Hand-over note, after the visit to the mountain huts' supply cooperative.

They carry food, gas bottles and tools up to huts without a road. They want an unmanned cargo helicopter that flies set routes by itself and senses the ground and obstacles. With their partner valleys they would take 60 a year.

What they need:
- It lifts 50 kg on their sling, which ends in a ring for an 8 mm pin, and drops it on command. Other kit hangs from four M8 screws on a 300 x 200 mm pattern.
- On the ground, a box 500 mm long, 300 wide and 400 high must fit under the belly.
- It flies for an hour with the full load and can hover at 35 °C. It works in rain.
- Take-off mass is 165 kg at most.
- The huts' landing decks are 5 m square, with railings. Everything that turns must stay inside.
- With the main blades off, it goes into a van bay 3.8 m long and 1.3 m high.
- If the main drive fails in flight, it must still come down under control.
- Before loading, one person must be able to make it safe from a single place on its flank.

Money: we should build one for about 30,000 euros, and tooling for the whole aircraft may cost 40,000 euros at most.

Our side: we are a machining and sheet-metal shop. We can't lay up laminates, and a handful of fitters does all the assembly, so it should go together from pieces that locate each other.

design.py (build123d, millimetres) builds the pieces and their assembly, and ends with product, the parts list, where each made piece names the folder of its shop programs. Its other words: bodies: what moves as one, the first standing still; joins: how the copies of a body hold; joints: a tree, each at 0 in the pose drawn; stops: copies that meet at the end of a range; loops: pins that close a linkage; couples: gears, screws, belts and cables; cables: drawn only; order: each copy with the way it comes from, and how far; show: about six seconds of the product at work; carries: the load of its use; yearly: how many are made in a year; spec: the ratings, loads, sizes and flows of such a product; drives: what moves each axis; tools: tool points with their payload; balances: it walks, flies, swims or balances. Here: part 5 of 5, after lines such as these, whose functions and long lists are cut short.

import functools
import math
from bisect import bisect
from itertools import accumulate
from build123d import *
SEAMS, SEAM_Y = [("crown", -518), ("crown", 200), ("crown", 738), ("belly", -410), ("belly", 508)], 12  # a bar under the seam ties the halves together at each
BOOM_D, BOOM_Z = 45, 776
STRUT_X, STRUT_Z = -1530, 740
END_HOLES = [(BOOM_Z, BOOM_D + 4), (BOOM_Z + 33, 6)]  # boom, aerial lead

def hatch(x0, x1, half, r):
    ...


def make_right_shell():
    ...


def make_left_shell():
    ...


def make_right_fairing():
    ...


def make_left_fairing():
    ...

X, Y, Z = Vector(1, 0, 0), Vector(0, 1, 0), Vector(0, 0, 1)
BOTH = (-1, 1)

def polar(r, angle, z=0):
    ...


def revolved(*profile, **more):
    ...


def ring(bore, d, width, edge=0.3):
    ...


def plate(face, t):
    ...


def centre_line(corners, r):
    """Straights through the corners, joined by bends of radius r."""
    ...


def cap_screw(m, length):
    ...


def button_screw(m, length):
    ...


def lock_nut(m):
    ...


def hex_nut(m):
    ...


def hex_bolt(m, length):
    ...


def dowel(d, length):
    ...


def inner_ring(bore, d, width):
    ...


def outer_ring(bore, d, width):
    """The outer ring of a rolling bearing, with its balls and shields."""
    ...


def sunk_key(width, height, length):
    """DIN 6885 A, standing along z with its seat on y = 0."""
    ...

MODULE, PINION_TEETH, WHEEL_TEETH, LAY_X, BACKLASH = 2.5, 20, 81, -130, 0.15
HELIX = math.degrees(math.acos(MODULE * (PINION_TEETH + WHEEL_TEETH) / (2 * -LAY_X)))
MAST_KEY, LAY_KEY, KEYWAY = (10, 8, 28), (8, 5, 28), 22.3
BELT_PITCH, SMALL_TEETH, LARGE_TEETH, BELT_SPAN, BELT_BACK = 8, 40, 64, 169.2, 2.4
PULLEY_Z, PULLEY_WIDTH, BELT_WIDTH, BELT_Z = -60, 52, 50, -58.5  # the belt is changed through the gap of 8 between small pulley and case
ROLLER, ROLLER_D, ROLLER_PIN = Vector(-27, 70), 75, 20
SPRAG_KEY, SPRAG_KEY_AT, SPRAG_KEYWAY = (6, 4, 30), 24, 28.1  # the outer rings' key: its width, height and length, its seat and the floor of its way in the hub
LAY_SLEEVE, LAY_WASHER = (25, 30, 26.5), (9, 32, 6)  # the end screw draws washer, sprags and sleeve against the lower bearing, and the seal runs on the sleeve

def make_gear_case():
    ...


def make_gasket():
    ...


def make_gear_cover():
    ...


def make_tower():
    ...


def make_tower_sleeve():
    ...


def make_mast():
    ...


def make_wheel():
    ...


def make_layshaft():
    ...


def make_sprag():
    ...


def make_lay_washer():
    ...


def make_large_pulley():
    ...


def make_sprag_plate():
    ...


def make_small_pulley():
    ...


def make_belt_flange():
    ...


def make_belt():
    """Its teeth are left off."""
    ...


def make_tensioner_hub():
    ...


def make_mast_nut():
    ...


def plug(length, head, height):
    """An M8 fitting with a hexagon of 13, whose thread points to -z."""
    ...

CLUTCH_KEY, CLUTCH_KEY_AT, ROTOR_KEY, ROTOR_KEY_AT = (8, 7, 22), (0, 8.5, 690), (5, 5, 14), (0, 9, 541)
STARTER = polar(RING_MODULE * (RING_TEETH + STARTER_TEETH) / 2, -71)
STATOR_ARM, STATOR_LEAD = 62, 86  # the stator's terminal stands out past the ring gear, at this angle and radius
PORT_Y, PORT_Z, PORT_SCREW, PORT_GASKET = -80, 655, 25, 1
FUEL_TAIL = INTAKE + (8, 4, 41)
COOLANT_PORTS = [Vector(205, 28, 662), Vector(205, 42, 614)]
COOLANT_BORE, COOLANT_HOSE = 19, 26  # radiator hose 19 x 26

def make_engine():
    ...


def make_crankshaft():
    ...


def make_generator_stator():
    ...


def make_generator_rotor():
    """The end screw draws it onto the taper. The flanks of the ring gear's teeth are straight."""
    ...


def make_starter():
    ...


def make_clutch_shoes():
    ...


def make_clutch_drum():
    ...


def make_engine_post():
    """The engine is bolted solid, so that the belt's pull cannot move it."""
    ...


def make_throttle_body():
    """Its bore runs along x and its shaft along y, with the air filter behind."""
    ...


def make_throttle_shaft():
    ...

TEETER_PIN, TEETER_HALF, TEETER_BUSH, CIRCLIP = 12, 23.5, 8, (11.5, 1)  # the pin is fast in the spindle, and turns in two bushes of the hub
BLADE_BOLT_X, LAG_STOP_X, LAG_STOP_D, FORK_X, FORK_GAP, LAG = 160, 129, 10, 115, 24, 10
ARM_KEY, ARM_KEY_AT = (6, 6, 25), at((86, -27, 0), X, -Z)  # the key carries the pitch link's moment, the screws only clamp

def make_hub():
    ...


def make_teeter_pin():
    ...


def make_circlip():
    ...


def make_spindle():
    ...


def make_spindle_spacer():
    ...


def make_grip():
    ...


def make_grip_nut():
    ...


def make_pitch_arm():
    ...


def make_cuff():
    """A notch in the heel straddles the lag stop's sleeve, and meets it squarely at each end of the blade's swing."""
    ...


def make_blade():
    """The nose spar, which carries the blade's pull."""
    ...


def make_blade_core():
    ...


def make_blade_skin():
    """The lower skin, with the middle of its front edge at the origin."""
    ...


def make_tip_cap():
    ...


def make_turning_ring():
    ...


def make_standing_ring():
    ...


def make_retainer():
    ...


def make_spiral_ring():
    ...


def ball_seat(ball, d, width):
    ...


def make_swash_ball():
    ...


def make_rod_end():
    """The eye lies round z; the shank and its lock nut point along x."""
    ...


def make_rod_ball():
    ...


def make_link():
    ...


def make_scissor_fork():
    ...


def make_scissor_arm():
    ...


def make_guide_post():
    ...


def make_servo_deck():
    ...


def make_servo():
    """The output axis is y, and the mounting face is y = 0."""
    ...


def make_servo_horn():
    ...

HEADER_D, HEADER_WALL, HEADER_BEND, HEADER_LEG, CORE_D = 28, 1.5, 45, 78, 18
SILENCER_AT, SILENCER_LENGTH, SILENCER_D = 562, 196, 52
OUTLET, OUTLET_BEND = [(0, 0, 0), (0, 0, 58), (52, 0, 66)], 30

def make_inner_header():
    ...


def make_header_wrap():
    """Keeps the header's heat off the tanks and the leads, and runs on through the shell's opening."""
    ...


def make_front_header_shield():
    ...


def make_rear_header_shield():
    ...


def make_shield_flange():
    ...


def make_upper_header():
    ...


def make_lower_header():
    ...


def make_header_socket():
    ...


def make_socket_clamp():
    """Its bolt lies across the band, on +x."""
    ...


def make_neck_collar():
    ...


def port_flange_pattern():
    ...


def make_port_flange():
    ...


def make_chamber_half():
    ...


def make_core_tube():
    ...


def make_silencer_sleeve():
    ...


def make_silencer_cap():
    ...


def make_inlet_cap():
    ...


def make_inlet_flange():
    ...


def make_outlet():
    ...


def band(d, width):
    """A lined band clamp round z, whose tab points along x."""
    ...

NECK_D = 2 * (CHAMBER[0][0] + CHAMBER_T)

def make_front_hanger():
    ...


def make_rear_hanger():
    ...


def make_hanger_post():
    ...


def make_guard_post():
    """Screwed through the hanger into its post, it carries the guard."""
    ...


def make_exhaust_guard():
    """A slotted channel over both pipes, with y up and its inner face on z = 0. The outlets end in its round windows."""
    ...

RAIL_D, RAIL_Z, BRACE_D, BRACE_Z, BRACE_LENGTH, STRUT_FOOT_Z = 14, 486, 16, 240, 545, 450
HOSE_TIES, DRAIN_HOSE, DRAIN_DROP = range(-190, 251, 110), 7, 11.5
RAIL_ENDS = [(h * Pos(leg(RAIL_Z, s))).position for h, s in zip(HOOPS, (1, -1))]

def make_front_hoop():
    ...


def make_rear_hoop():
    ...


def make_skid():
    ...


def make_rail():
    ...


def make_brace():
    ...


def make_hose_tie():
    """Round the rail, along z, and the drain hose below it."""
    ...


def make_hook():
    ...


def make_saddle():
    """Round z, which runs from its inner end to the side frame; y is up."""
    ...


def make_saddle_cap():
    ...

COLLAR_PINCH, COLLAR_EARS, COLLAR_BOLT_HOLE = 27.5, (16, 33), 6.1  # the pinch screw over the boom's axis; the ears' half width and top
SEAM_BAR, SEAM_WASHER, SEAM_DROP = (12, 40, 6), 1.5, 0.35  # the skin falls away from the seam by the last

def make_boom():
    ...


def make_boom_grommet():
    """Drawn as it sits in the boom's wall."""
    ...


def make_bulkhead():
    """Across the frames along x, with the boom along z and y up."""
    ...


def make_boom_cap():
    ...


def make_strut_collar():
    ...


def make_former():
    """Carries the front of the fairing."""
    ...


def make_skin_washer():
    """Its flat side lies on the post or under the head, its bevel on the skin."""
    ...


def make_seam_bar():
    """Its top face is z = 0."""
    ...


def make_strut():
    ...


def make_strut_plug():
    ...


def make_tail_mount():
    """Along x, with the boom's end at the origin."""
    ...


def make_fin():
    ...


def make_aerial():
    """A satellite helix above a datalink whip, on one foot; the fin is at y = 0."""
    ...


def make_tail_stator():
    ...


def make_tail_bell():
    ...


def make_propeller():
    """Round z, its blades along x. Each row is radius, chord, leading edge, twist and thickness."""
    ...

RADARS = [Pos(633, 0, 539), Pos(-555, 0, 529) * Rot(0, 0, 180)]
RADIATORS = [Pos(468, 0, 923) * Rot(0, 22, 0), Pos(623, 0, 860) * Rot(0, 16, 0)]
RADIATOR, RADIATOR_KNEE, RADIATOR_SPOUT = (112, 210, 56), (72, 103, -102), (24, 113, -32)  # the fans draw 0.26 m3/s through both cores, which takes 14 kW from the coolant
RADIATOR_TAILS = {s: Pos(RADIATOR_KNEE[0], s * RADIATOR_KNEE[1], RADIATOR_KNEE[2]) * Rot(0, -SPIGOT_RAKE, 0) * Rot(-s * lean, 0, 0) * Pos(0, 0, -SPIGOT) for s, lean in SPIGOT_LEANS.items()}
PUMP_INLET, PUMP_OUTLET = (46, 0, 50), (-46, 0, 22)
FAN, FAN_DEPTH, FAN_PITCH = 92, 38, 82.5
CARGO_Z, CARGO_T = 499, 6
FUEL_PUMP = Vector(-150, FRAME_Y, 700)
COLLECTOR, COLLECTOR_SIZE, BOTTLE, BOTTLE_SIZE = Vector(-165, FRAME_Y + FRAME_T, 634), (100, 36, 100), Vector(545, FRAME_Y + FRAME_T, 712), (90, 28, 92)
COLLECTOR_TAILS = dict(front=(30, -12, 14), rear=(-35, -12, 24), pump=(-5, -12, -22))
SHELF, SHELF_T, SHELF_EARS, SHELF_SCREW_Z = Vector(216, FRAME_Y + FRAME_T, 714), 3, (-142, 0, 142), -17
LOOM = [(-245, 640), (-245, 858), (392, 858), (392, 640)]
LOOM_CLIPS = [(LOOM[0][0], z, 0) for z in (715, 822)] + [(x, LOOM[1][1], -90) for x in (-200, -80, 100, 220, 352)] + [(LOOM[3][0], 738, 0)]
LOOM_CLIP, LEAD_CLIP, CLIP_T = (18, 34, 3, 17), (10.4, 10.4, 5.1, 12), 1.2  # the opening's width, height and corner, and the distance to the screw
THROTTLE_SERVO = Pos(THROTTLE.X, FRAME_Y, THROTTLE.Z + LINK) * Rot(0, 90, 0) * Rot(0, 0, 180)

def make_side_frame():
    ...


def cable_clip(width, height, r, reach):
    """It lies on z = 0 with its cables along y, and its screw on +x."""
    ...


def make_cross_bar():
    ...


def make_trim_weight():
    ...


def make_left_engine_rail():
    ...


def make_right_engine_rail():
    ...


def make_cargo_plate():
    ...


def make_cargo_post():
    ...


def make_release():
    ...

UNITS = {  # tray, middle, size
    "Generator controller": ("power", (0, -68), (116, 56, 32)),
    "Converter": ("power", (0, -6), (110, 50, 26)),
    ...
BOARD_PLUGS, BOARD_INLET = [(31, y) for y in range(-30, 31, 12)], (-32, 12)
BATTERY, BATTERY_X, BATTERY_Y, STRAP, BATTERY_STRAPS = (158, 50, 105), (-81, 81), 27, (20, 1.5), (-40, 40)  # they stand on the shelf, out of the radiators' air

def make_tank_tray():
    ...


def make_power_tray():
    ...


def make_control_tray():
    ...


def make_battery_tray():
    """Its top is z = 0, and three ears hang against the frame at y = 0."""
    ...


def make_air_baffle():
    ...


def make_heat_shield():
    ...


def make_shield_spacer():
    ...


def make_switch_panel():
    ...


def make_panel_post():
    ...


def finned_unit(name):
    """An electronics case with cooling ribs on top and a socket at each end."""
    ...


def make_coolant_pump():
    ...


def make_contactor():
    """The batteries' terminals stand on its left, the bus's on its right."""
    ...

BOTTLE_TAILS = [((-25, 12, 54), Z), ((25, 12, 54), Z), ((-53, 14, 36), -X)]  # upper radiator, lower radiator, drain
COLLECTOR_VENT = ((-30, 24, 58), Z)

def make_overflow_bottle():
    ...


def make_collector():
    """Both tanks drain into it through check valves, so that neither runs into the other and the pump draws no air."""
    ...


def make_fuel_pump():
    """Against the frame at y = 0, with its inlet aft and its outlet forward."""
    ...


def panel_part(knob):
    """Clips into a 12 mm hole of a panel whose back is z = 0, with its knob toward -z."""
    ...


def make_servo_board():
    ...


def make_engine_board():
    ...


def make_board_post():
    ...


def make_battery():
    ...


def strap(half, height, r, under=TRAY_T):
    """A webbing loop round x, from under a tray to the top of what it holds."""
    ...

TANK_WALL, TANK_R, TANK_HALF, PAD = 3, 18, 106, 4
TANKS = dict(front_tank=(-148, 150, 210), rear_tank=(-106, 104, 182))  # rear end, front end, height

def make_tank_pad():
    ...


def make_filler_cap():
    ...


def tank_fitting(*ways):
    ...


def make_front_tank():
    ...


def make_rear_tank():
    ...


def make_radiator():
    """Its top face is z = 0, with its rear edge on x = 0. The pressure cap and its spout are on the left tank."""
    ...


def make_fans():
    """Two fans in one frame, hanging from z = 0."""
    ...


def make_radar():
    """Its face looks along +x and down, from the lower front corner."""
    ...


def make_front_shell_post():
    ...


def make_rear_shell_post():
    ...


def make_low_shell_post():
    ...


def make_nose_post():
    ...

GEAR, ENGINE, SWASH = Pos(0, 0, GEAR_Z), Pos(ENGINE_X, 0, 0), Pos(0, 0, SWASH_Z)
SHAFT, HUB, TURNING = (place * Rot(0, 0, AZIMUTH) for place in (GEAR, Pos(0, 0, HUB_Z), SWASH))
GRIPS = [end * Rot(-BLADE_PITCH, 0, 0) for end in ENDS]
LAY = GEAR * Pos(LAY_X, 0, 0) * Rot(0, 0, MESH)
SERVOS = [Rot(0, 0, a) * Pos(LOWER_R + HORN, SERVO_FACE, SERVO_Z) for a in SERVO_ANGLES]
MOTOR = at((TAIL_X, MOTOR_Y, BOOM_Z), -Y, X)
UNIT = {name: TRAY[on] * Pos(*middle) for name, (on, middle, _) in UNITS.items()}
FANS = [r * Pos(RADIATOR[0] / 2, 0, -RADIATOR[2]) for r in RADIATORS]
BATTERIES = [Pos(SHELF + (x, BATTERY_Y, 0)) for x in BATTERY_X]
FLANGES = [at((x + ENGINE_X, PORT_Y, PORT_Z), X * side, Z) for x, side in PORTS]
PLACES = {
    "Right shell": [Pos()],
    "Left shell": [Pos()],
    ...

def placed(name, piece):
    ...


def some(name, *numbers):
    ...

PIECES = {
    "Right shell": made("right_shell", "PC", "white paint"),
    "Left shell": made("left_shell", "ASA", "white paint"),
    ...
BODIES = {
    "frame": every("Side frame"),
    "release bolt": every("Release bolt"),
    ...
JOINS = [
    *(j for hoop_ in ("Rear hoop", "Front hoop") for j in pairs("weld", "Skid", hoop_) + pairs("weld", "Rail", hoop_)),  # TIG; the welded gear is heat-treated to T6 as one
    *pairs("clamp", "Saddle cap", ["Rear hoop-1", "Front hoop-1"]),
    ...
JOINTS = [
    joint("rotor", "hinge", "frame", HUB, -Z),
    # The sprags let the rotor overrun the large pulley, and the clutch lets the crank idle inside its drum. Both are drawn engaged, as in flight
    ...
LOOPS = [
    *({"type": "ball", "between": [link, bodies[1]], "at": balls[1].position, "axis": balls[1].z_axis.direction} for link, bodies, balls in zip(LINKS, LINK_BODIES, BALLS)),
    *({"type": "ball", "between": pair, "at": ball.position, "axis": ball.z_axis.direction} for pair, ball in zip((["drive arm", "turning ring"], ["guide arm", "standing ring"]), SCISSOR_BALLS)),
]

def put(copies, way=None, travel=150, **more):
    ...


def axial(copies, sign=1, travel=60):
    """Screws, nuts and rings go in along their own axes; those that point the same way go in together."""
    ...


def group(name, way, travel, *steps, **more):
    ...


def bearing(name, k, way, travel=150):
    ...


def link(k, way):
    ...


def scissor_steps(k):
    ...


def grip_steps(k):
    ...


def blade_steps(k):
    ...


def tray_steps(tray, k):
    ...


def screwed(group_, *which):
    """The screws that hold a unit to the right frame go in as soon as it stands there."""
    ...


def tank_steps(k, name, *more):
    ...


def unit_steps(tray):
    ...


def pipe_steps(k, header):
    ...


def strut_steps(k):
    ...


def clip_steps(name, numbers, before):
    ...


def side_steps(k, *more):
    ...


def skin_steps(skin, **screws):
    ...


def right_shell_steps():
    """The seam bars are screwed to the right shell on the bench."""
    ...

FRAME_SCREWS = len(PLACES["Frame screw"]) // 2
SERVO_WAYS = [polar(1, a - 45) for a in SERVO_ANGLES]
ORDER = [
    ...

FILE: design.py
    *group(
        "gearbox", Y, 400,
        put("Gear case"), put("Lay seal", -Z, 15), bearing("Lay bearing", 1, Z, 70), axial(some("Case dowel", 1, 2)), axial(some("Case dowel", 3, 4, 5, 6), -1), axial("Drain plug"),
        # The foot bearing is pressed on the mast by its inner ring. The case is warmed to 90 C, so that the outer ring drops into its seat with no force on the balls
        group("mast", Z, 80, put("Mast"), put("Mast key", SHAFT.y_axis.direction, 15), put("Wheel", -Z, 60), bearing("Foot bearing", 1, -Z, 30)),
        put("Layshaft", Z, 130, lead=-math.pi * MODULE * PINION_TEETH / math.sin(math.radians(HELIX)), at=LAY.position),
        bearing("Lay bearing", 2, Z, 30), put("Gasket", Z, 300), put("Gear cover", Z, 300), axial("Cover screw"), axial("Breather"), axial("Mast pickup"),
        put("Tower sleeve", Z, 280), bearing("Lift bearing", 1, Z, 200), bearing("Lift bearing", 2, Z, 200), put("Mast nut", Z, 170), put("Tower", Z, 280), put(["Lip seal-1"], Z, 160),
        group("deck", Z, 280, put("Servo deck"), put("Guide post", Z, 10), axial("Guide screw")), axial("Tower screw"), *(put([f"Servo-{k}", f"Servo horn-{k}"], Z, 80) for k in (1, 2, 3)), axial(some("Servo screw", *range(1, 13)), 1, 16),
        put("Lay sleeve", -Z, 60), put("Lay key", LAY.y_axis.direction, 10),
        group(
            "large pulley", -Z, 70, put("Large pulley"), put("Belt flange", Z, 10), axial("Flange screw"), axial(["Sprag plate-2"]), axial(some("Sprag screw", 5, 6, 7, 8)),
            put(["Sprag-2"], -Z, 50), put(["Sprag-1"], -Z, 40), put("Sprag key", -Z, 45), axial(["Sprag plate-1"]), axial(some("Sprag screw", 1, 2, 3, 4)),
        ),
        axial("Lay washer"), axial(["End screw-1"]), scissor_steps(2),
        group(
            "swashplate", Z, 140, put("Turning ring"), put(["Swash seat-1", "Swash ball-1"], -Z, 45),
            group("standing ring set", -Z, 30, put("Standing ring"), bearing("Swash bearing", 1, Z, 15), put("Retainer", Z, 10), axial("Retainer screw")), put("Spiral ring", in_place="wound"),
        ),
        axial(["Ball screw-9"], 1, 30), *(link(k, way) for k, way in enumerate(SERVO_WAYS, 1)), axial(some("Horn screw", 1, 2, 3), 1, 25), axial(some("Ball screw", 1, 2, 3), 1, 30),
    ),
    *screwed("case"),
    # The slack belt is passed over the small pulley and under the large one, and is changed the same way
    *put("Belt", in_place="wound"), *put(["Tensioner hub-1", "Tensioner roller-1"], Y, 100), *axial("Tensioner screw", 1, 78),
    *put(["Bulkhead-1"], Y, 250), *screwed("bulkheads", 1, 2), *put(["Bulkhead-2"], Y, 250), *screwed("bulkheads", 3, 4),
    *tank_steps(1, "Front"), *tank_steps(2, "Rear", axial("Tank tee", -1), axial("Shield spacer", -1)),
    *group("power set", Y, 300, tray_steps("Power tray-1", 3), unit_steps("power")), *screwed("bars", 5, 6),
    *group("control set", Y, 300, tray_steps("Control tray-1", 4), unit_steps("control"), put("Board post", Z, 10), axial("Board foot screw"), put(["Servo board-1", "Engine board-1"], Z, 50), axial("Board screw")), *screwed("bars", 7, 8),
    *group("baffle set", Y, 300, put("Air baffle"), axial(some("Cross bar", 9, 10), -1, 20), axial(some("Tray screw", 17, 18, 19, 20))), *screwed("bars", 9, 10),
    *(s for k in (1, 2) for s in group(f"radar {k}", Y, 250, put([f"Radar-{k}"]), put([f"Cross bar-{10 + k}"], Z, 10), axial(some("Radar screw", 2 * k - 1, 2 * k))) + screwed("bars", 10 + k)),
    *(s for k in (1, 2) for s in group(f"cooler {k}", Y, 300, put([f"Radiator-{k}"]), put([f"Fans-{k}"], RADIATORS[k - 1].x_axis.direction, 110), axial(some("Fan screw", *range(4 * k - 3, 4 * k + 1)))) + screwed("radiators", 2 * k - 1, 2 * k)),
    *put("Trim weight", X, 30), *screwed("trim"),
    *side_steps(
        2, put(["Servo-4", "Servo horn-4"], -Y, 30), axial(some("Servo screw", 13, 14, 15, 16), 1, 16), put(["Collector-1", "Overflow bottle-1"], Y, 30), axial("Vessel screw"), put("Fuel pump", -Y, 10), axial("Pump screw"),
        put("Battery tray", Y, 10), axial("Shelf screw"), axial("Shelf nut"), clip_steps("Loom clip", range(1, len(LOOM_CLIPS) + 1), 0), put("Panel post", Y, 20), axial(some("Panel screw", 1, 2)),
        group("panel", Y, 40, put("Switch panel"), put(["Stop switch-1", "Master switch-1", "Arming plug-1"], Y, 40)), axial(some("Panel screw", 3, 4)),
    ),
    *axial(some("Frame screw", *range(FRAME_SCREWS + 1, 2 * FRAME_SCREWS + 1)), 1, 16), *link(4, Y), *axial(some("Horn screw", 4, 5)), *put("Battery", Y, 70), *put("Battery strap", in_place="tied"),
    *group(
        "tail", -X, 300, put("Boom"), put("Boom sleeve", -X, 250), put("Tail mount", -X, 80), axial("Tail bolt"), axial("Tail nut"), put("Strut collar", X, 1350), put("Former", X, 420), put("Boom grommet", -Z, 15),
        put(["Tail stator-1", "Tail bell-1"], -Y, 20), put("Fin", Y, 10), axial("Motor screw"), put("Aerial", Y, 10), axial("Aerial screw"),
    ),
    *put("Boom cap", Z, 40), *axial("Boom screw"), *strut_steps(1), *strut_steps(2), *axial("Strut screw"), *axial("Collar bolt"), *axial("Collar nut"), *axial("Collar screw"),
    *group(
        "head", Z, 100, put("Hub"), put("Spindle", HUB.x_axis.direction, 150), axial("Teeter pin"), put(["Teeter bush-1"], -HUB.y_axis.direction, 15), put(["Teeter bush-2"], HUB.y_axis.direction, 15), axial("Teeter circlip", 1, 5), grip_steps(1), grip_steps(2),
        scissor_steps(1),
    ),
    *axial("Mast bolt"), *axial("Mast bolt nut", 1, 20), *axial("Pinch screw", 1, 30), *link(5, -HUB.y_axis.direction), *link(6, HUB.y_axis.direction), *axial(some("Ball screw", 4, 5, 6, 7, 8), 1, 30),
    *skin_steps(right_shell_steps(), Skin=(1, 2, 3), Nose=[1]), *skin_steps(put("Left shell", Y, 300), Skin=(4, 5, 6), Nose=[2], Seam=range(len(SEAMS) + 1, 2 * len(SEAMS) + 1)),
    *skin_steps(put("Right fairing", -Y, 300), Skin=(7, 8)), *skin_steps(put("Left fairing", Y, 300), Skin=(9, 10)), *axial("Socket clamp", 1, 20),
    *put("Front hanger", -Y, 20), *put("Rear hanger", -Y, 20), *axial("Guard post", -1), *pipe_steps(1, "Upper header"), *pipe_steps(2, "Lower header"), *axial("Band screw"), *put(some("Band nut", 1, 2), path=[[0, 9, 0], [25, 0, 0], [0, 30, 0], [0, 0, 500]]), *axial(some("Band nut", 3, 4), 1, 10),
    *put("Exhaust guard", -Y, 150), *axial("Guard screw"),
    *put("Hose tie", in_place="tied"), *blade_steps(1), *blade_steps(2), *put("Propeller", -Y, 50), *axial("Propeller washer"), *axial("Propeller nut"),
]


def end(place, point, way):
    """Where a lead leaves a piece, and the way it points."""
    return (start := (place * Pos(Vector(point))).position), (place * Pos(Vector(point) + way)).position - start


def socket(name, side, y):
    return end(UNIT[name], (side * (UNITS[name][2][0] / 2 + 5), y, 13), X * side)


def header(board, point):
    return end(PLACES[f"{board} board"][0], (*point, 1.6), Z)


def radiator_tail(k, side):
    return end(RADIATORS[k] * RADIATOR_TAILS[side], (0, 0, 0), -Z)


def loom(out, y, a, b):
    """The corners of one lane of the loom, so far outside its line, from a to b along it."""
    (rear, foot), (_, top), (front, _), _ = LOOM
    turns = [top - foot, top - foot + front - rear]
    point = lambda s: (rear - out, y, foot + s) if s < turns[0] else (rear + s - turns[0], y, top + out) if s < turns[1] else (front + out, y, top + turns[1] - s)
    bends = [corner for s, corner in zip(turns, ((rear - out, y, top + out), (front + out, y, top + out))) if min(a, b) < s < max(a, b)]
    return [point(a), *bends[:: 1 if a < b else -1], point(b)]


def lead(d, finish, start, stop, *corners):
    """A cable or hose between two ends, with bends of just over three diameters at its corners. A number as first or last corner is its distance from that end."""
    corners = [(tip := stop if k else start)[0] + tip[1] * c if isinstance(c, int) else c for k, c in enumerate(corners)]
    line = centre_line([start[0], *corners, stop[0]], 3.2 * d)
    spots = [(line @ 0, line % 0)] if (line @ 0 - start[0]).length < 1 else []
    for edge in line.order_edges():
        count = 2 if edge.geom_type == GeomType.CIRCLE else math.ceil(edge.length / 200)
        spots += [(edge @ (k / count), edge % (k / count)) for k in range(1, count + 1)]
    return {"d": d, "finish": f"{finish} rubber", "through": [["frame", [round(v, 1) for v in p], [round(v, 3) for v in way]] for p, way in spots]}


OVER_COLLAR = [(STRUT_X + 50, 0, END_HOLES[1][0]), (STRUT_X, 0, BOOM_Z + COLLAR_EARS[1] + 5), (STRUT_X - 50, 0, END_HOLES[1][0])]  # the aerial lead's way

# Electrics
# 48 V bus: the generator, 3 kW, through P1 (3 x 6 mm2, PTFE) and its controller, 80 A, which holds the bus fuses; two batteries of 7 Ah (P2, P3) reach it through the contactor, 150 A, and P4
#   the contactor's coil runs through the master key switch (K1) and one pole of the stop switch (K2) in series: either takes the batteries off the bus
#   P5 to the arming plug, without which neither tail nor starter can turn, and P6 on to the tail controller
#   tail motor, 40 A in a hover and 100 A for seconds: P7 (3 x 6 mm2, PTFE) inside the boom; its speed is set over S2
#   starter, 35 A: P10, from the tail controller's input; the engine's ignition unit closes its relay over B6
#   radiator fans, 2.4 A a pair: P12, P13
# 24 V, 25 A: the converter (P11), through P8 to the servo board, which fuses each output
#   swash servos A1 to A3 and throttle servo A4, 5 A peak each, and release A5, 1 A; the CAN bus in the same cables carries command and position, and S1 ties it to the computer
# 12 V, 15 A: the converter, through P9 to the engine board, which fuses each output
#   ignition and injector B1, 3 A, and fuel pump B2, 3 A, both behind the run relay; coolant pump B3, 3.5 A; flight computer B4, 2 A
#   the stop switch's other pole (B5) lies in the relay's coil circuit, so that the switch stops engine and generator too, and with them every drive
#   so does the computer's run line: by radio it cuts ignition and fuel only, and leaves servos and tail powered for autorotation
# Into the flight computer: bus voltage and fan command S3; crank speed, temperatures and start command S4; mast speed S5; radars S6, S7; fuel levels S8, S9; aerial S10
CABLES = [
    lead(COOLANT_HOSE, "blue", end(ENGINE, COOLANT_PORTS[0] + X * 22, X), radiator_tail(0, 1), 50, (392, 20, 671), 110),  # coolant: engine, upper radiator
    lead(COOLANT_HOSE, "blue", radiator_tail(0, -1), radiator_tail(1, -1), 79, 125),  # coolant: radiator to radiator
    lead(COOLANT_HOSE, "blue", radiator_tail(1, 1), end(UNIT["Coolant pump"], PUMP_INLET, X), 48, (569, 79, 625), 55),  # coolant: lower radiator, pump
    lead(COOLANT_HOSE, "blue", end(UNIT["Coolant pump"], PUMP_OUTLET, -X), end(ENGINE, COOLANT_PORTS[1] + X * 22, X), 21, 21),  # coolant: pump, engine
    lead(6, "black", end(RADIATORS[0], RADIATOR_SPOUT, Y), end(Pos(BOTTLE), *BOTTLE_TAILS[0]), 21, 4),  # overflow: upper radiator
    lead(6, "black", end(RADIATORS[1], RADIATOR_SPOUT, Y), end(Pos(BOTTLE), *BOTTLE_TAILS[1]), 21, 12),  # overflow: lower radiator

    lead(DRAIN_HOSE, "black", end(Pos(BOTTLE), *BOTTLE_TAILS[2]), end(Pos(), (HOSE_TIES[0] - 50, -RAIL_ENDS[0].Y, RAIL_Z - DRAIN_DROP), X), 25, (484, 143, 548), (462, -104, 565), (462, -104, 500), (440, -134, RAIL_Z - DRAIN_DROP), (318, -134, RAIL_Z - DRAIN_DROP), (280, -RAIL_ENDS[0].Y, RAIL_Z - DRAIN_DROP)),  # drain
    lead(10, "black", end(PLACES["Tank outlet"][0], (20, 0, -24), X), end(Pos(COLLECTOR), COLLECTOR_TAILS["front"], -Y), 6, (148, 107.6, 674), (9, 107.6, 674), 45),  # fuel: front tank, collector
    lead(10, "black", end(PLACES["Tank tee"][0], (20, 0, -24), X), end(Pos(COLLECTOR), COLLECTOR_TAILS["rear"], -Y), 109, 26),  # fuel: rear tank, collector
    lead(10, "black", end(PLACES["Tank outlet"][1], (20, 0, -24), X), end(PLACES["Tank tee"][0], (0, -20, -24), -Y)),  # fuel: both legs of the rear tank
    lead(10, "black", end(Pos(COLLECTOR), COLLECTOR_TAILS["pump"], -Y), end(Pos(FUEL_PUMP), (-36, -20, 0), -X), 39, 107),  # fuel: collector, pump
    lead(10, "black", end(Pos(FUEL_PUMP), (36, -20, 0), X), end(ENGINE, FUEL_TAIL, -X), 10, (-36, 102, 660), 7),  # fuel: pump, injector
    lead(6, "black", end(Pos(COLLECTOR), *COLLECTOR_VENT), end(PLACES["Filler cap"][1], (21, 0, 20), X), 5, *loom(-5, 147, 170, 190), (-244, 152, 876), 11),  # the collector's vent, to the rear filler neck
    lead(8, "orange", end(ENGINE, polar(STATOR_LEAD, STATOR_ARM, 576), Z), socket("Generator controller", -1, -17), 25, (147, 107.6, 606), (179, 107.6, 606), (288, 5, 580), 14),  # P1 generator
    lead(7, "orange", end(BATTERIES[0], (70, 6, BATTERY[2] + 7), X), end(UNIT["Contactor"], (-9, 24, 30), Z), 2, (384, 165, 830), *loom(-5, 147, 966, 999), 11),  # P2 rear battery
    lead(7, "orange", end(BATTERIES[1], (70, -6, BATTERY[2] + 7), X), end(UNIT["Contactor"], (9, 24, 30), Z), 11, (400, 163, 818), *loom(2.5, 146, 965, 992), 11),  # P3 front battery
    lead(8, "orange", end(UNIT["Contactor"], (9, -24, 30), Z), socket("Generator controller", 1, 2), 43, 42),  # P4 contactor to the bus
    lead(8, "orange", socket("Generator controller", -1, 16), end(PLACES["Arming plug"][0], (4.2, 0, 24), Z), 38, *loom(-5, 125.5, 1026, 365), 27),  # P5 arming plug
    lead(8, "orange", end(PLACES["Arming plug"][0], (-4.2, 0, 24), Z), socket("Tail controller", 1, 0), 27, *loom(-5, 125.5, 91, 27), 21),  # P6 tail controller
    lead(8, "orange", socket("Tail controller", -1, 0), end(MOTOR, (35, 0, 12), X), (-461, -72, 605), (-461, -72, 690), (-520, -4, 690), (-520, 0, BOOM_Z + 4), (-640, -8, BOOM_Z)),  # P7 tail motor
    lead(6, "red", socket("Converter", -1, -8), header("Servo", BOARD_INLET), 24, (373, 129, 674), *loom(-5, 133, 984, 67), (-235, 134, 666), 31),  # P8 24 V
    lead(6, "red", socket("Converter", -1, 8), header("Engine", BOARD_INLET), 26, (380, 127, 667), *loom(-5, 139.5, 994, 58), (-293, 123, 650), 29),  # P9 12 V
    lead(8, "orange", socket("Tail controller", 1, -14), end(ENGINE, STARTER + (-38, -107.6 - STARTER.Y, 594), -X), 4, 225),  # P10 starter
    lead(6, "orange", socket("Generator controller", 1, 16), socket("Converter", 1, -8), 8, (641, 7, 603), 2),  # P11 converter
    lead(4, "red", socket("Generator controller", 1, -10), end(FANS[0], (FAN / 2, -70, -32), X), 13, (508, -111, 664), 12),  # P12 upper fans
    lead(4, "red", socket("Generator controller", 1, -17), end(FANS[1], (-FAN / 2, -70, -32), -X), 9, (522, -111, 637), 11),  # P13 lower fans
    lead(4, "red", end(UNIT["Contactor"], (-9, -24, 30), Z), end(PLACES["Master switch"][0], (3, 0, 24), Z), 24, *loom(2, 124, 1001, 345), 11),  # K1 contactor's coil
    lead(4, "red", end(PLACES["Master switch"][0], (-3, 0, 24), Z), end(PLACES["Stop switch"][0], (3, 0, 24), Z), 14, 14),  # K2 master switch to stop switch
    lead(5, "black", header("Servo", BOARD_PLUGS[5]), end(SERVOS[0], (0, 68, -30), Y), 12, *loom(2, 129.5, 16, 354), (-100, 121, 855), (-75, 105, 862), (3, 101, 870), 18),  # A1 servo 1
    lead(5, "black", header("Servo", BOARD_PLUGS[3]), end(SERVOS[1], (0, 68, -30), Y), 14, (-297, 122, 639), *loom(2, 124, 46, 280), 18),  # A2 servo 2
    lead(5, "black", header("Servo", BOARD_PLUGS[2]), end(SERVOS[2], (0, 68, -30), Y), 17, (-311, 125, 642), *loom(2, 135, 61, 573), (145, 133, 872), 28),  # A3 servo 3
    lead(5, "black", header("Servo", BOARD_PLUGS[4]), end(THROTTLE_SERVO, (0, 68, -30), Y), 12, (-121, 98, 683), (-107, 107.6, 712), (-65, 107.6, 712), (-76, 41, 676), 33),  # A4 throttle servo
    lead(4, "black", header("Servo", BOARD_PLUGS[0]), end(PLACES["Release"][0], (-30, 0, 10), -X), 29, 4),  # A5 release
    lead(5, "black", header("Engine", BOARD_PLUGS[0]), end(ENGINE, (-66, -70, 597), -X), 17, (-317, -54, 624), (-293, -105.4, 606), (-62, -105.4, 606), 9),  # B1 ignition
    lead(4, "black", header("Engine", BOARD_PLUGS[1]), end(Pos(FUEL_PUMP), (-20, -34, 0), -Y), 10, 10),  # B2 fuel pump
    lead(4, "black", header("Engine", BOARD_PLUGS[4]), end(UNIT["Coolant pump"], (0, 26, 40), Y), 22, (-278, 143, 679), *loom(2, 140, 55, 985), 9),  # B3 coolant pump
    lead(4, "black", header("Engine", BOARD_PLUGS[3]), socket("Flight computer", 1, -21), 17, (-364, 15, 615), (-288, 19, 613), 15),  # B4 flight computer
    lead(4, "red", header("Engine", BOARD_PLUGS[2]), end(PLACES["Stop switch"][0], (-3, 0, 24), Z), 14, (-296, 118, 674), *loom(2, 145, 60, 286), 15),  # B5 stop switch
    lead(3, "black", end(ENGINE, (-32, -88, 625), Z), end(ENGINE, STARTER + (-34, -106 - STARTER.Y, 622), Z), 14, 8),  # B6 start line
    lead(5, "grey", socket("Flight computer", -1, -20), header("Servo", BOARD_PLUGS[1]), 110, 19),  # S1 servo signals
    lead(3, "grey", socket("Flight computer", 1, -12), socket("Tail controller", 1, 12), 6, (-278, 27, 615), 13),  # S2 tail controller
    lead(3, "grey", socket("Flight computer", 1, 21), socket("Generator controller", -1, 0), 13, (-305, 122, 648), *loom(6.5, 123, 60, 1014), 13),  # S3 generator controller
    lead(4, "grey", socket("Flight computer", 1, -3), end(ENGINE, (-66, -84, 597), -X), 24, (-299, -97, 617), (-291, -110.2, 606), (-62, -110.2, 606), 6),  # S4 engine sensors
    lead(3, "grey", socket("Flight computer", 1, 5), end(PLACES["Mast pickup"][0], (0, 0, 22), Z), 13, (-313, 116, 670), *loom(6.5, 133.5, 61, 574), (119, 130, 872), (109, 24, 886), 11),  # S5 mast pickup
    lead(3, "grey", socket("Flight computer", 1, 13), end(RADARS[0], (-86, 20, 90), -X), 31, (-252, 130, 678), *loom(6.5, 126.5, 64, 993), (512, 58, 665), 7),  # S6 chin radar
    lead(3, "grey", socket("Flight computer", -1, -10), end(RADARS[1], (-86, -30, 90), -X), 6, 6),  # S7 rear radar
    lead(3, "grey", socket("Flight computer", -1, 5), end(PLACES["Filler cap"][0], (0, 21, 12), Y), 16, (-432, 92, 635), *loom(6.5, 130, 61, 695), 32),  # S8 front tank level
    lead(3, "grey", socket("Flight computer", -1, -2), end(PLACES["Filler cap"][1], (0, 21, 12), Y), 15, (-430, 92, 640), *loom(6.5, 137, 61, 194), 31),  # S9 rear tank level
    lead(4, "black", socket("Flight computer", -1, 13), end(PLACES["Aerial"][0], (18, 6, 6), X), (-487, 81, 605), (-487, 81, 690), (-487, 60, END_HOLES[1][0]), (-570, 0, END_HOLES[1][0]), *OVER_COLLAR, (-1990, 0, END_HOLES[1][0]), (-2040, 24, BOOM_Z + 20), (-2130, 29, BOOM_Z + 6)),  # S10 aerial
]


if __name__ == "__main__":
    assembly = Compound(children=[
        *placed("Right shell", make_right_shell()),  # Right shell
        *placed("Left shell", make_left_shell()),  # Left shell
        *placed("Right fairing", make_right_fairing()),  # Right fairing
        *placed("Left fairing", make_left_fairing()),  # Left fairing
        *placed("Skin washer", make_skin_washer()),  # Skin washer
        *placed("Skin screw", button_screw(5, 16)),  # Skin screw
        *placed("Nose washer", make_skin_washer()),  # Nose washer
        *placed("Nose screw", button_screw(5, 16)),  # Nose screw
        *placed("Seam bar", make_seam_bar()),  # Seam bar
        *placed("Seam washer", ring(5.3, 12, SEAM_WASHER)),  # Seam washer
        *placed("Seam screw", button_screw(5, 12)),  # Seam screw
        *placed("Rear shell post", make_rear_shell_post()),  # Rear shell post
        *placed("Front shell post", make_front_shell_post()),  # Front shell post
        *placed("Low shell post", make_low_shell_post()),  # Low shell post
        *placed("Nose post", make_nose_post()),  # Nose post
        *placed("Post screw", button_screw(5, 10)),  # Post screw
        *placed("Former", make_former()),  # Former
        *placed("Boom sleeve", ring(BOOM_D - 1, BOOM_D + 4.4, 30)),  # Boom sleeve
        *placed("Rear hoop", make_rear_hoop()),  # Rear hoop
        *placed("Front hoop", make_front_hoop()),  # Front hoop
        *placed("Skid", make_skid()),  # Skid
        *placed("Rail", make_rail()),  # Rail
        *placed("Hose tie", make_hose_tie()),  # Hose tie
        *placed("Brace", make_brace()),  # Brace
        *placed("Brace plug", revolved(-8, [(BRACE_D - 2.96, 0), (BRACE_D, 2)])),  # Brace plug
        *placed("Brace screw", button_screw(5, 50)),  # Brace screw
        *placed("Brace nut", lock_nut(5)),  # Brace nut
        *placed("Hook", make_hook()),  # Hook
        *placed("Hook screw", button_screw(4, 40)),  # Hook screw
        *placed("Hook nut", lock_nut(4)),  # Hook nut
        *placed("Saddle", make_saddle()),  # Saddle
        *placed("Saddle cap", make_saddle_cap()),  # Saddle cap
        *placed("Saddle screw", cap_screw(6, 25)),  # Saddle screw
        *placed("Side frame", make_side_frame()),  # Side frame
        *placed("Frame screw", button_screw(6, 12)),  # Frame screw
        *placed("Cross bar", make_cross_bar()),  # Cross bar
        *placed("Trim weight", make_trim_weight()),  # Trim weight
        *placed("Loom clip", cable_clip(*LOOM_CLIP)),  # Loom clip
        *placed("Lead clip", cable_clip(*LEAD_CLIP)),  # Lead clip
        *placed("Clip screw", button_screw(4, 12)),  # Clip screw
        *placed("Clip nut", lock_nut(4)),  # Clip nut
        *placed("Right engine rail", make_right_engine_rail()),  # Right engine rail
        *placed("Left engine rail", make_left_engine_rail()),  # Left engine rail
        *placed("Clinch nut", revolved(-0.9, [(8.7, 0), (11, 4)], [(6, 4)], edge=0)),  # Clinch nut
        *placed("Cargo post", make_cargo_post()),  # Cargo post
        *placed("Cargo plate", make_cargo_plate()),  # Cargo plate
        *placed("Cargo top screw", button_screw(8, 16)),  # Cargo top screw
        *placed("Cargo screw", button_screw(8, 20)),  # Cargo screw
        *placed("Release", make_release()),  # Release
        *placed("Release bolt", dowel(7.94, 44)),  # Release bolt
        *placed("Release screw", button_screw(5, 12)),  # Release screw
        *placed("Gear case", make_gear_case()),  # Gear case
        *placed("Gasket", make_gasket()),  # Gasket
        *placed("Gear cover", make_gear_cover()),  # Gear cover
        *placed("Case dowel", dowel(5, 14)),  # Case dowel
        *placed("Cover screw", cap_screw(5, 16)),  # Cover screw
        *placed("Tower", make_tower()),  # Tower
        *placed("Tower sleeve", make_tower_sleeve()),  # Tower sleeve
        *placed("Tower screw", cap_screw(6, 25)),  # Tower screw
        *placed("Mast", make_mast()),  # Mast
        *placed("Wheel", make_wheel()),  # Wheel
        *placed("Mast key", sunk_key(*MAST_KEY)),  # Mast key
        *placed("Foot bearing inner", inner_ring(35, 72, 17)),  # Foot bearing inner
        *placed("Foot bearing outer", outer_ring(35, 72, 17)),  # Foot bearing outer
        *placed("Lift bearing inner", inner_ring(35, 72, 17)),  # Lift bearing inner
        *placed("Lift bearing outer", outer_ring(35, 72, 17)),  # Lift bearing outer
        *placed("Mast nut", make_mast_nut()),  # Mast nut
        *placed("Lip seal", revolved(0, [(40, 7)], [(24.5, 1.5), (28, 7)])),  # Lip seal
        *placed("Lay seal", revolved(0, [(40, 7)], [(29.5, 1.5), (35, 7)])),  # Lay seal
        *placed("Layshaft", make_layshaft()),  # Layshaft
        *placed("Lay bearing inner", inner_ring(25, 52, 15)),  # Lay bearing inner
        *placed("Lay bearing outer", outer_ring(25, 52, 15)),  # Lay bearing outer
        *placed("Lay key", sunk_key(*LAY_KEY)),  # Lay key
        *placed("Lay sleeve", ring(*LAY_SLEEVE)),  # Lay sleeve
        *placed("Lay washer", make_lay_washer()),  # Lay washer
        *placed("Sprag", make_sprag()),  # Sprag
        *placed("Large pulley", make_large_pulley()),  # Large pulley
        *placed("Sprag key", plate(hatch(0, SPRAG_KEY[1], SPRAG_KEY[0] / 2, 0), SPRAG_KEY[2])),  # Sprag key
        *placed("Sprag plate", make_sprag_plate()),  # Sprag plate
        *placed("Sprag screw", button_screw(4, 10)),  # Sprag screw
        *placed("End washer", ring(9, 28, 3)),  # End washer
        *placed("End screw", button_screw(8, 20)),  # End screw
        *placed("Drain plug", plug(5, 10, 6)),  # Drain plug
        *placed("Breather", plug(6, 11, 16)),  # Breather
        *placed("Mast pickup", plug(10, 8, 22)),  # Mast pickup
        *placed("Belt", make_belt()),  # Belt
        *placed("Tensioner hub", make_tensioner_hub()),  # Tensioner hub
        *placed("Tensioner roller", ring(ROLLER_PIN + 0.06, ROLLER_D, BELT_WIDTH)),  # Tensioner roller
        *placed("Tensioner screw", hex_bolt(8, 75)),  # Tensioner screw
        *placed("Engine", make_engine()),  # Engine
        *placed("Crankshaft", make_crankshaft()),  # Crankshaft
        *placed("Clutch key", sunk_key(*CLUTCH_KEY)),  # Clutch key
        *placed("Generator key", sunk_key(*ROTOR_KEY)),  # Generator key
        *placed("Generator stator", make_generator_stator()),  # Generator stator
        *placed("Generator rotor", make_generator_rotor()),  # Generator rotor
        *placed("Stator screw", cap_screw(5, 16)),  # Stator screw
        *placed("Starter", make_starter()),  # Starter
        *placed("Starter screw", cap_screw(6, 20)),  # Starter screw
        *placed("Clutch shoes", make_clutch_shoes()),  # Clutch shoes
        *placed("Clutch drum", make_clutch_drum()),  # Clutch drum
        *placed("Small pulley", make_small_pulley()),  # Small pulley
        *placed("Drum screw", cap_screw(6, 20)),  # Drum screw
        *placed("Belt flange", make_belt_flange()),  # Belt flange
        *placed("Flange screw", button_screw(3, 8)),  # Flange screw
        *placed("Engine post", make_engine_post()),  # Engine post
        *placed("Mount screw", button_screw(8, 12)),  # Mount screw
        *placed("Foot screw", button_screw(8, 16)),  # Foot screw
        *placed("Throttle body", make_throttle_body()),  # Throttle body
        *placed("Throttle shaft", make_throttle_shaft()),  # Throttle shaft
        *placed("Intake screw", cap_screw(5, 16)),  # Intake screw
        *placed("Port flange", make_port_flange()),  # Port flange
        *placed("Port gasket", plate(port_flange_pattern(), PORT_GASKET)),  # Port gasket
        *placed("Port screw", cap_screw(6, 16)),  # Port screw
        *placed("Inner header", make_inner_header()),  # Inner header
        *placed("Header socket", make_header_socket()),  # Header socket
        *placed("Header seal", ring(HEADER_D - 0.02, 32.02, 25)),  # Header seal
        *placed("Socket clamp", make_socket_clamp()),  # Socket clamp
        *placed("Header wrap", make_header_wrap()),  # Header wrap
        *placed("Front header shield", make_front_header_shield()),  # Front header shield
        *placed("Rear header shield", make_rear_header_shield()),  # Rear header shield
        *placed("Shield flange", make_shield_flange()),  # Shield flange
        *placed("Shield bolt", button_screw(5, 14)),  # Shield bolt
        *placed("Shield nut", lock_nut(5)),  # Shield nut
        *placed("Upper header", make_upper_header()),  # Upper header
        *placed("Lower header", make_lower_header()),  # Lower header
        *placed("Chamber half", make_chamber_half()),  # Chamber half
        *placed("Neck collar", make_neck_collar()),  # Neck collar
        *placed("Core tube", make_core_tube()),  # Core tube
        *placed("Silencer cap", make_silencer_cap()),  # Silencer cap
        *placed("Inlet cap", make_inlet_cap()),  # Inlet cap
        *placed("Inlet flange", make_inlet_flange()),  # Inlet flange
        *placed("Inlet screw", cap_screw(3, 8)),  # Inlet screw
        *placed("Silencer sleeve", make_silencer_sleeve()),  # Silencer sleeve
        *placed("Packing", ring(CORE_D + 0.4, SILENCER_D - 3.6, SILENCER_LENGTH - 25)),  # Packing
        *placed("Cap screw", button_screw(3, 6)),  # Cap screw
        *placed("Outlet", make_outlet()),  # Outlet
        *placed("Silencer band", band(SILENCER_D, 20)),  # Silencer band
        *placed("Neck band", band(NECK_D, 12)),  # Neck band
        *placed("Front hanger", make_front_hanger()),  # Front hanger
        *placed("Rear hanger", make_rear_hanger()),  # Rear hanger
        *placed("Hanger post", make_hanger_post()),  # Hanger post
        *placed("Hanger root screw", button_screw(6, 16)),  # Hanger root screw
        *placed("Guard post", make_guard_post()),  # Guard post
        *placed("Band screw", cap_screw(5, 12)),  # Band screw
        *placed("Band nut", hex_nut(5)),  # Band nut
        *placed("Exhaust guard", make_exhaust_guard()),  # Exhaust guard
        *placed("Guard screw", button_screw(6, 12)),  # Guard screw
        *placed("Servo deck", make_servo_deck()),  # Servo deck
        *placed("Servo", make_servo()),  # Servo
        *placed("Servo horn", make_servo_horn()),  # Servo horn
        *placed("Servo screw", button_screw(4, 12)),  # Servo screw
        *placed("Link", make_link()),  # Link
        *placed("Rod end", make_rod_end()),  # Rod end
        *placed("Rod ball", make_rod_ball()),  # Rod ball
        *placed("Horn screw", cap_screw(6, 20)),  # Horn screw
        *placed("Ball screw", cap_screw(6, 25)),  # Ball screw
        *placed("Swash ball", make_swash_ball()),  # Swash ball
        *placed("Swash seat", ball_seat(40.7, 47, 18)),  # Swash seat
        *placed("Turning ring", make_turning_ring()),  # Turning ring
        *placed("Standing ring", make_standing_ring()),  # Standing ring
        *placed("Swash bearing inner", inner_ring(55, 72, 9)),  # Swash bearing inner
        *placed("Swash bearing outer", outer_ring(55, 72, 9)),  # Swash bearing outer
        *placed("Spiral ring", make_spiral_ring()),  # Spiral ring
        *placed("Retainer", make_retainer()),  # Retainer
        *placed("Retainer screw", button_screw(3, 8)),  # Retainer screw
        *placed("Guide post", make_guide_post()),  # Guide post
        *placed("Guide screw", button_screw(5, 16)),  # Guide screw
        *placed("Scissor fork", make_scissor_fork()),  # Scissor fork
        *placed("Scissor arm", make_scissor_arm()),  # Scissor arm
        *placed("Scissor pin", dowel(5, 22)),  # Scissor pin
        *placed("Hub", make_hub()),  # Hub
        *placed("Mast bolt", hex_bolt(10, 55)),  # Mast bolt
        *placed("Mast bolt nut", lock_nut(10)),  # Mast bolt nut
        *placed("Pinch screw", cap_screw(6, 25)),  # Pinch screw
        *placed("Teeter pin", make_teeter_pin()),  # Teeter pin
        *placed("Teeter bush", ring(TEETER_PIN + 0.05, 14, TEETER_BUSH, 0.2)),  # Teeter bush
        *placed("Teeter circlip", make_circlip()),  # Teeter circlip
        *placed("Damper", ring(20, 34, 10.4, 1)),  # Damper
        *placed("Spindle", make_spindle()),  # Spindle
        *placed("Shim", ring(20.05, 26, 2)),  # Shim
        *placed("Grip bearing inner", inner_ring(20, 32, 16)),  # Grip bearing inner
        *placed("Grip bearing outer", outer_ring(20, 32, 16)),  # Grip bearing outer
        *placed("Needle bearing", ring(24.02, 32, 16)),  # Needle bearing
        *placed("Thrust race", revolved(0, [(35, 2.75), (33, 7.23)], [(21, 7.23)], edge=0.3)),  # Thrust race
        *placed("Thrust washer", ring(20.02, 35, 2.75)),  # Thrust washer
        *placed("Spindle spacer", make_spindle_spacer()),  # Spindle spacer
        *placed("Spindle washer", ring(13, 25, 3)),  # Spindle washer
        *placed("Spindle bolt", hex_bolt(12, 25)),  # Spindle bolt
        *placed("Grip nut", make_grip_nut()),  # Grip nut
        *placed("Grip", make_grip()),  # Grip
        *placed("Pitch arm", make_pitch_arm()),  # Pitch arm
        *placed("Arm key", sunk_key(*ARM_KEY)),  # Arm key
        *placed("Arm screw", cap_screw(5, 16)),  # Arm screw
        *placed("Blade bolt", hex_bolt(12, 60)),  # Blade bolt
        *placed("Blade nut", lock_nut(12)),  # Blade nut
        *placed("Lag bolt", button_screw(6, 50)),  # Lag bolt
        *placed("Lag nut", lock_nut(6)),  # Lag nut
        *placed("Lag sleeve", ring(6.1, LAG_STOP_D, FORK_GAP)),  # Lag sleeve
        *placed("Cuff", make_cuff()),  # Cuff
        *placed("Lag bush", ring(12.05, 14, 20, 0.2)),  # Lag bush
        *placed("Blade", make_blade()),  # Blade
        *placed("Blade core", make_blade_core()),  # Blade core
        *placed("Blade skin", make_blade_skin()),  # Blade skin
        *placed("Tip cap", make_tip_cap()),  # Tip cap
        *placed("Cuff bolt", button_screw(5, 32)),  # Cuff bolt
        *placed("Cuff nut", lock_nut(5)),  # Cuff nut
        *placed("Bulkhead", make_bulkhead()),  # Bulkhead
        *placed("Boom cap", make_boom_cap()),  # Boom cap
        *placed("Boom screw", cap_screw(6, 25)),  # Boom screw
        *placed("Boom", make_boom()),  # Boom
        *placed("Boom grommet", make_boom_grommet()),  # Boom grommet
        *placed("Strut collar", make_strut_collar()),  # Strut collar
        *placed("Strut", make_strut()),  # Strut
        *placed("Strut plug", make_strut_plug()),  # Strut plug
        *placed("Strut screw", cap_screw(6, 45)),  # Strut screw
        *placed("Collar bolt", button_screw(6, 45)),  # Collar bolt
        *placed("Collar nut", hex_nut(6)),  # Collar nut
        *placed("Collar screw", cap_screw(4, 25)),  # Collar screw
        *placed("Tail mount", make_tail_mount()),  # Tail mount
        *placed("Tail bolt", button_screw(5, 55)),  # Tail bolt
        *placed("Tail nut", lock_nut(5)),  # Tail nut
        *placed("Fin", make_fin()),  # Fin
        *placed("Tail stator", make_tail_stator()),  # Tail stator
        *placed("Tail bell", make_tail_bell()),  # Tail bell
        *placed("Motor screw", cap_screw(4, 25)),  # Motor screw
        *placed("Propeller", make_propeller()),  # Propeller
        *placed("Propeller washer", ring(9, 28, 3)),  # Propeller washer
        *placed("Propeller nut", lock_nut(8)),  # Propeller nut
        *placed("Aerial", make_aerial()),  # Aerial
        *placed("Aerial screw", button_screw(4, 16)),  # Aerial screw
        *placed("Tank tray", make_tank_tray()),  # Tank tray
        *placed("Power tray", make_power_tray()),  # Power tray
        *placed("Control tray", make_control_tray()),  # Control tray
        *placed("Battery tray", make_battery_tray()),  # Battery tray
        *placed("Shelf screw", button_screw(5, 14)),  # Shelf screw
        *placed("Shelf nut", lock_nut(5)),  # Shelf nut
        *placed("Air baffle", make_air_baffle()),  # Air baffle
        *placed("Tray screw", button_screw(5, 12)),  # Tray screw
        *placed("Heat shield", make_heat_shield()),  # Heat shield
        *placed("Shield spacer", make_shield_spacer()),  # Shield spacer
        *placed("Shield screw", button_screw(4, 8)),  # Shield screw
        *placed("Tank pad", make_tank_pad()),  # Tank pad
        *placed("Front tank", make_front_tank()),  # Front tank
        *placed("Rear tank", make_rear_tank()),  # Rear tank
        *placed("Filler cap", make_filler_cap()),  # Filler cap
        *placed("Tank outlet", tank_fitting(X)),  # Tank outlet
        *placed("Tank tee", tank_fitting(X, -Y)),  # Tank tee
        *placed("Front strap", strap(TANK_HALF, TANKS["front_tank"][2] + PAD, TANK_R)),  # Front strap
        *placed("Rear strap", strap(TANK_HALF, TANKS["rear_tank"][2] + PAD, TANK_R)),  # Rear strap
        *placed("Battery", make_battery()),  # Battery
        *placed("Battery strap", strap(BATTERY[1] / 2, BATTERY[2], 0, SHELF_T)),  # Battery strap
        *placed("Generator controller", finned_unit("Generator controller")),  # Generator controller
        *placed("Converter", finned_unit("Converter")),  # Converter
        *placed("Tail controller", finned_unit("Tail controller")),  # Tail controller
        *placed("Flight computer", finned_unit("Flight computer")),  # Flight computer
        *placed("Coolant pump", make_coolant_pump()),  # Coolant pump
        *placed("Contactor", make_contactor()),  # Contactor
        *placed("Overflow bottle", make_overflow_bottle()),  # Overflow bottle
        *placed("Collector", make_collector()),  # Collector
        *placed("Vessel screw", button_screw(4, 10)),  # Vessel screw
        *placed("Unit screw", button_screw(4, 8)),  # Unit screw
        *placed("Panel post", make_panel_post()),  # Panel post
        *placed("Switch panel", make_switch_panel()),  # Switch panel
        *placed("Panel screw", button_screw(5, 12)),  # Panel screw
        *placed("Master switch", panel_part(14)),  # Master switch
        *placed("Stop switch", panel_part(20)),  # Stop switch
        *placed("Arming plug", panel_part(12)),  # Arming plug
        *placed("Fuel pump", make_fuel_pump()),  # Fuel pump
        *placed("Pump screw", button_screw(4, 10)),  # Pump screw
        *placed("Servo board", make_servo_board()),  # Servo board
        *placed("Engine board", make_engine_board()),  # Engine board
        *placed("Board post", make_board_post()),  # Board post
        *placed("Board foot screw", button_screw(3, 6)),  # Board foot screw
        *placed("Board screw", button_screw(3, 6)),  # Board screw
        *placed("Radiator", make_radiator()),  # Radiator
        *placed("Fans", make_fans()),  # Fans
        *placed("Fan screw", cap_screw(4, 45)),  # Fan screw
        *placed("Radar", make_radar()),  # Radar
        *placed("Radar screw", button_screw(5, 20)),  # Radar screw
    ])

ENGINE_TORQUE, RATIO = 44, WHEEL_TEETH / PINION_TEETH * LARGE_TEETH / SMALL_TEETH

product = {
    "name": "Unmanned cargo helicopter",
    "yearly": 60,
    "pieces": PIECES,
    "bodies": BODIES,
    "joins": JOINS,
    "joints": JOINTS,
    "loops": LOOPS,
    "couples": [
        {"follows": "layshaft", "drive": "rotor", "ratio": -WHEEL_TEETH / PINION_TEETH, "between": ["Layshaft-1", "Wheel-1"]},
        {"follows": "crank", "drive": "layshaft", "between": ["Small pulley-1", "Large pulley-1"], "belt": "Belt-1"},
    ],
    "stops": [{"joint": f"lag {k}", "at": s * LAG, "between": [f"Cuff-{k}", f"Lag sleeve-{k}"]} for k in (1, 2) for s in BOTH],
    "drives": [
        {"joint": "rotor", "by": ["Engine-1", "Crankshaft-1"], "rated": 240, "peak": round(0.97 * ENGINE_TORQUE * RATIO), "speed": 6000},
        {"joint": "tail rotor", "by": ["Tail stator-1", "Tail bell-1"], "rated": 5, "peak": 7, "speed": 30000},
        *({"joint": name, "by": [f"Servo-{k}", f"Servo horn-{k}"], "rated": 12, "peak": 20, "speed": 400} for k, name in enumerate(("servo 1", "servo 2", "servo 3", "throttle servo"), 1)),
        {"joint": "release", "by": ["Release-1", "Release bolt-1"], "rated": 150, "peak": 250, "speed": 50},
    ],
    # The release's bolt holds the ring of the load's sling, which is not part of the aircraft.
    "tools": [{"on": "Release-1", "at": [0, 0, CARGO_Z + CARGO_T + 8], "payload_kg": 50}],
    "carries": [{"on": ["Release-1"], "newtons": 500}],
    "balances": True,
    "cables": CABLES,
    "order": ORDER,
    "show": [
        {"move": {"throttle servo": 30, "rotor": 180, "tail rotor": 720}, "seconds": 1},
        {"move": {"servo 1": 25, "servo 2": 25, "servo 3": 25, "rotor": 540, "tail rotor": 2160}, "seconds": 1.2, "steady": True},
        {"move": {"servo 1": -8, "servo 2": 22, "servo 3": 22, "rotor": 900, "tail rotor": 3600}, "seconds": 1.2, "steady": True},
        {"move": {"servo 1": 10, "servo 2": -10, "servo 3": 24, "release": 25, "rotor": 1260, "tail rotor": 5040}, "seconds": 1.2, "steady": True},
        {"move": {"servo 1": 0, "servo 2": 0, "servo 3": 0, "throttle servo": 0, "release": 0, "rotor": 1440, "tail rotor": 5760}, "seconds": 1.4},
    ],
    "spec": {
        "grams": 80000,
        "volts": 48,
        "loads": [{"joint": "rotor", "newton_metres": 280}, {"on": "Cuff-1", "newtons": 24500, "way": list(GRIPS[0].x_axis.direction)}],  # peak torque; a blade's pull a tenth over 1000 rpm
        "flows": [{"of": "exhaust gas", "bore": 15, "in": list((port * Pos(0, 0, 5)).position), "out": list((outlet * Pos(OUTLET[-1]) * Pos(-5, 0, -0.8)).position)} for port, outlet in zip(FLANGES, PLACES["Outlet"])],
    },
}
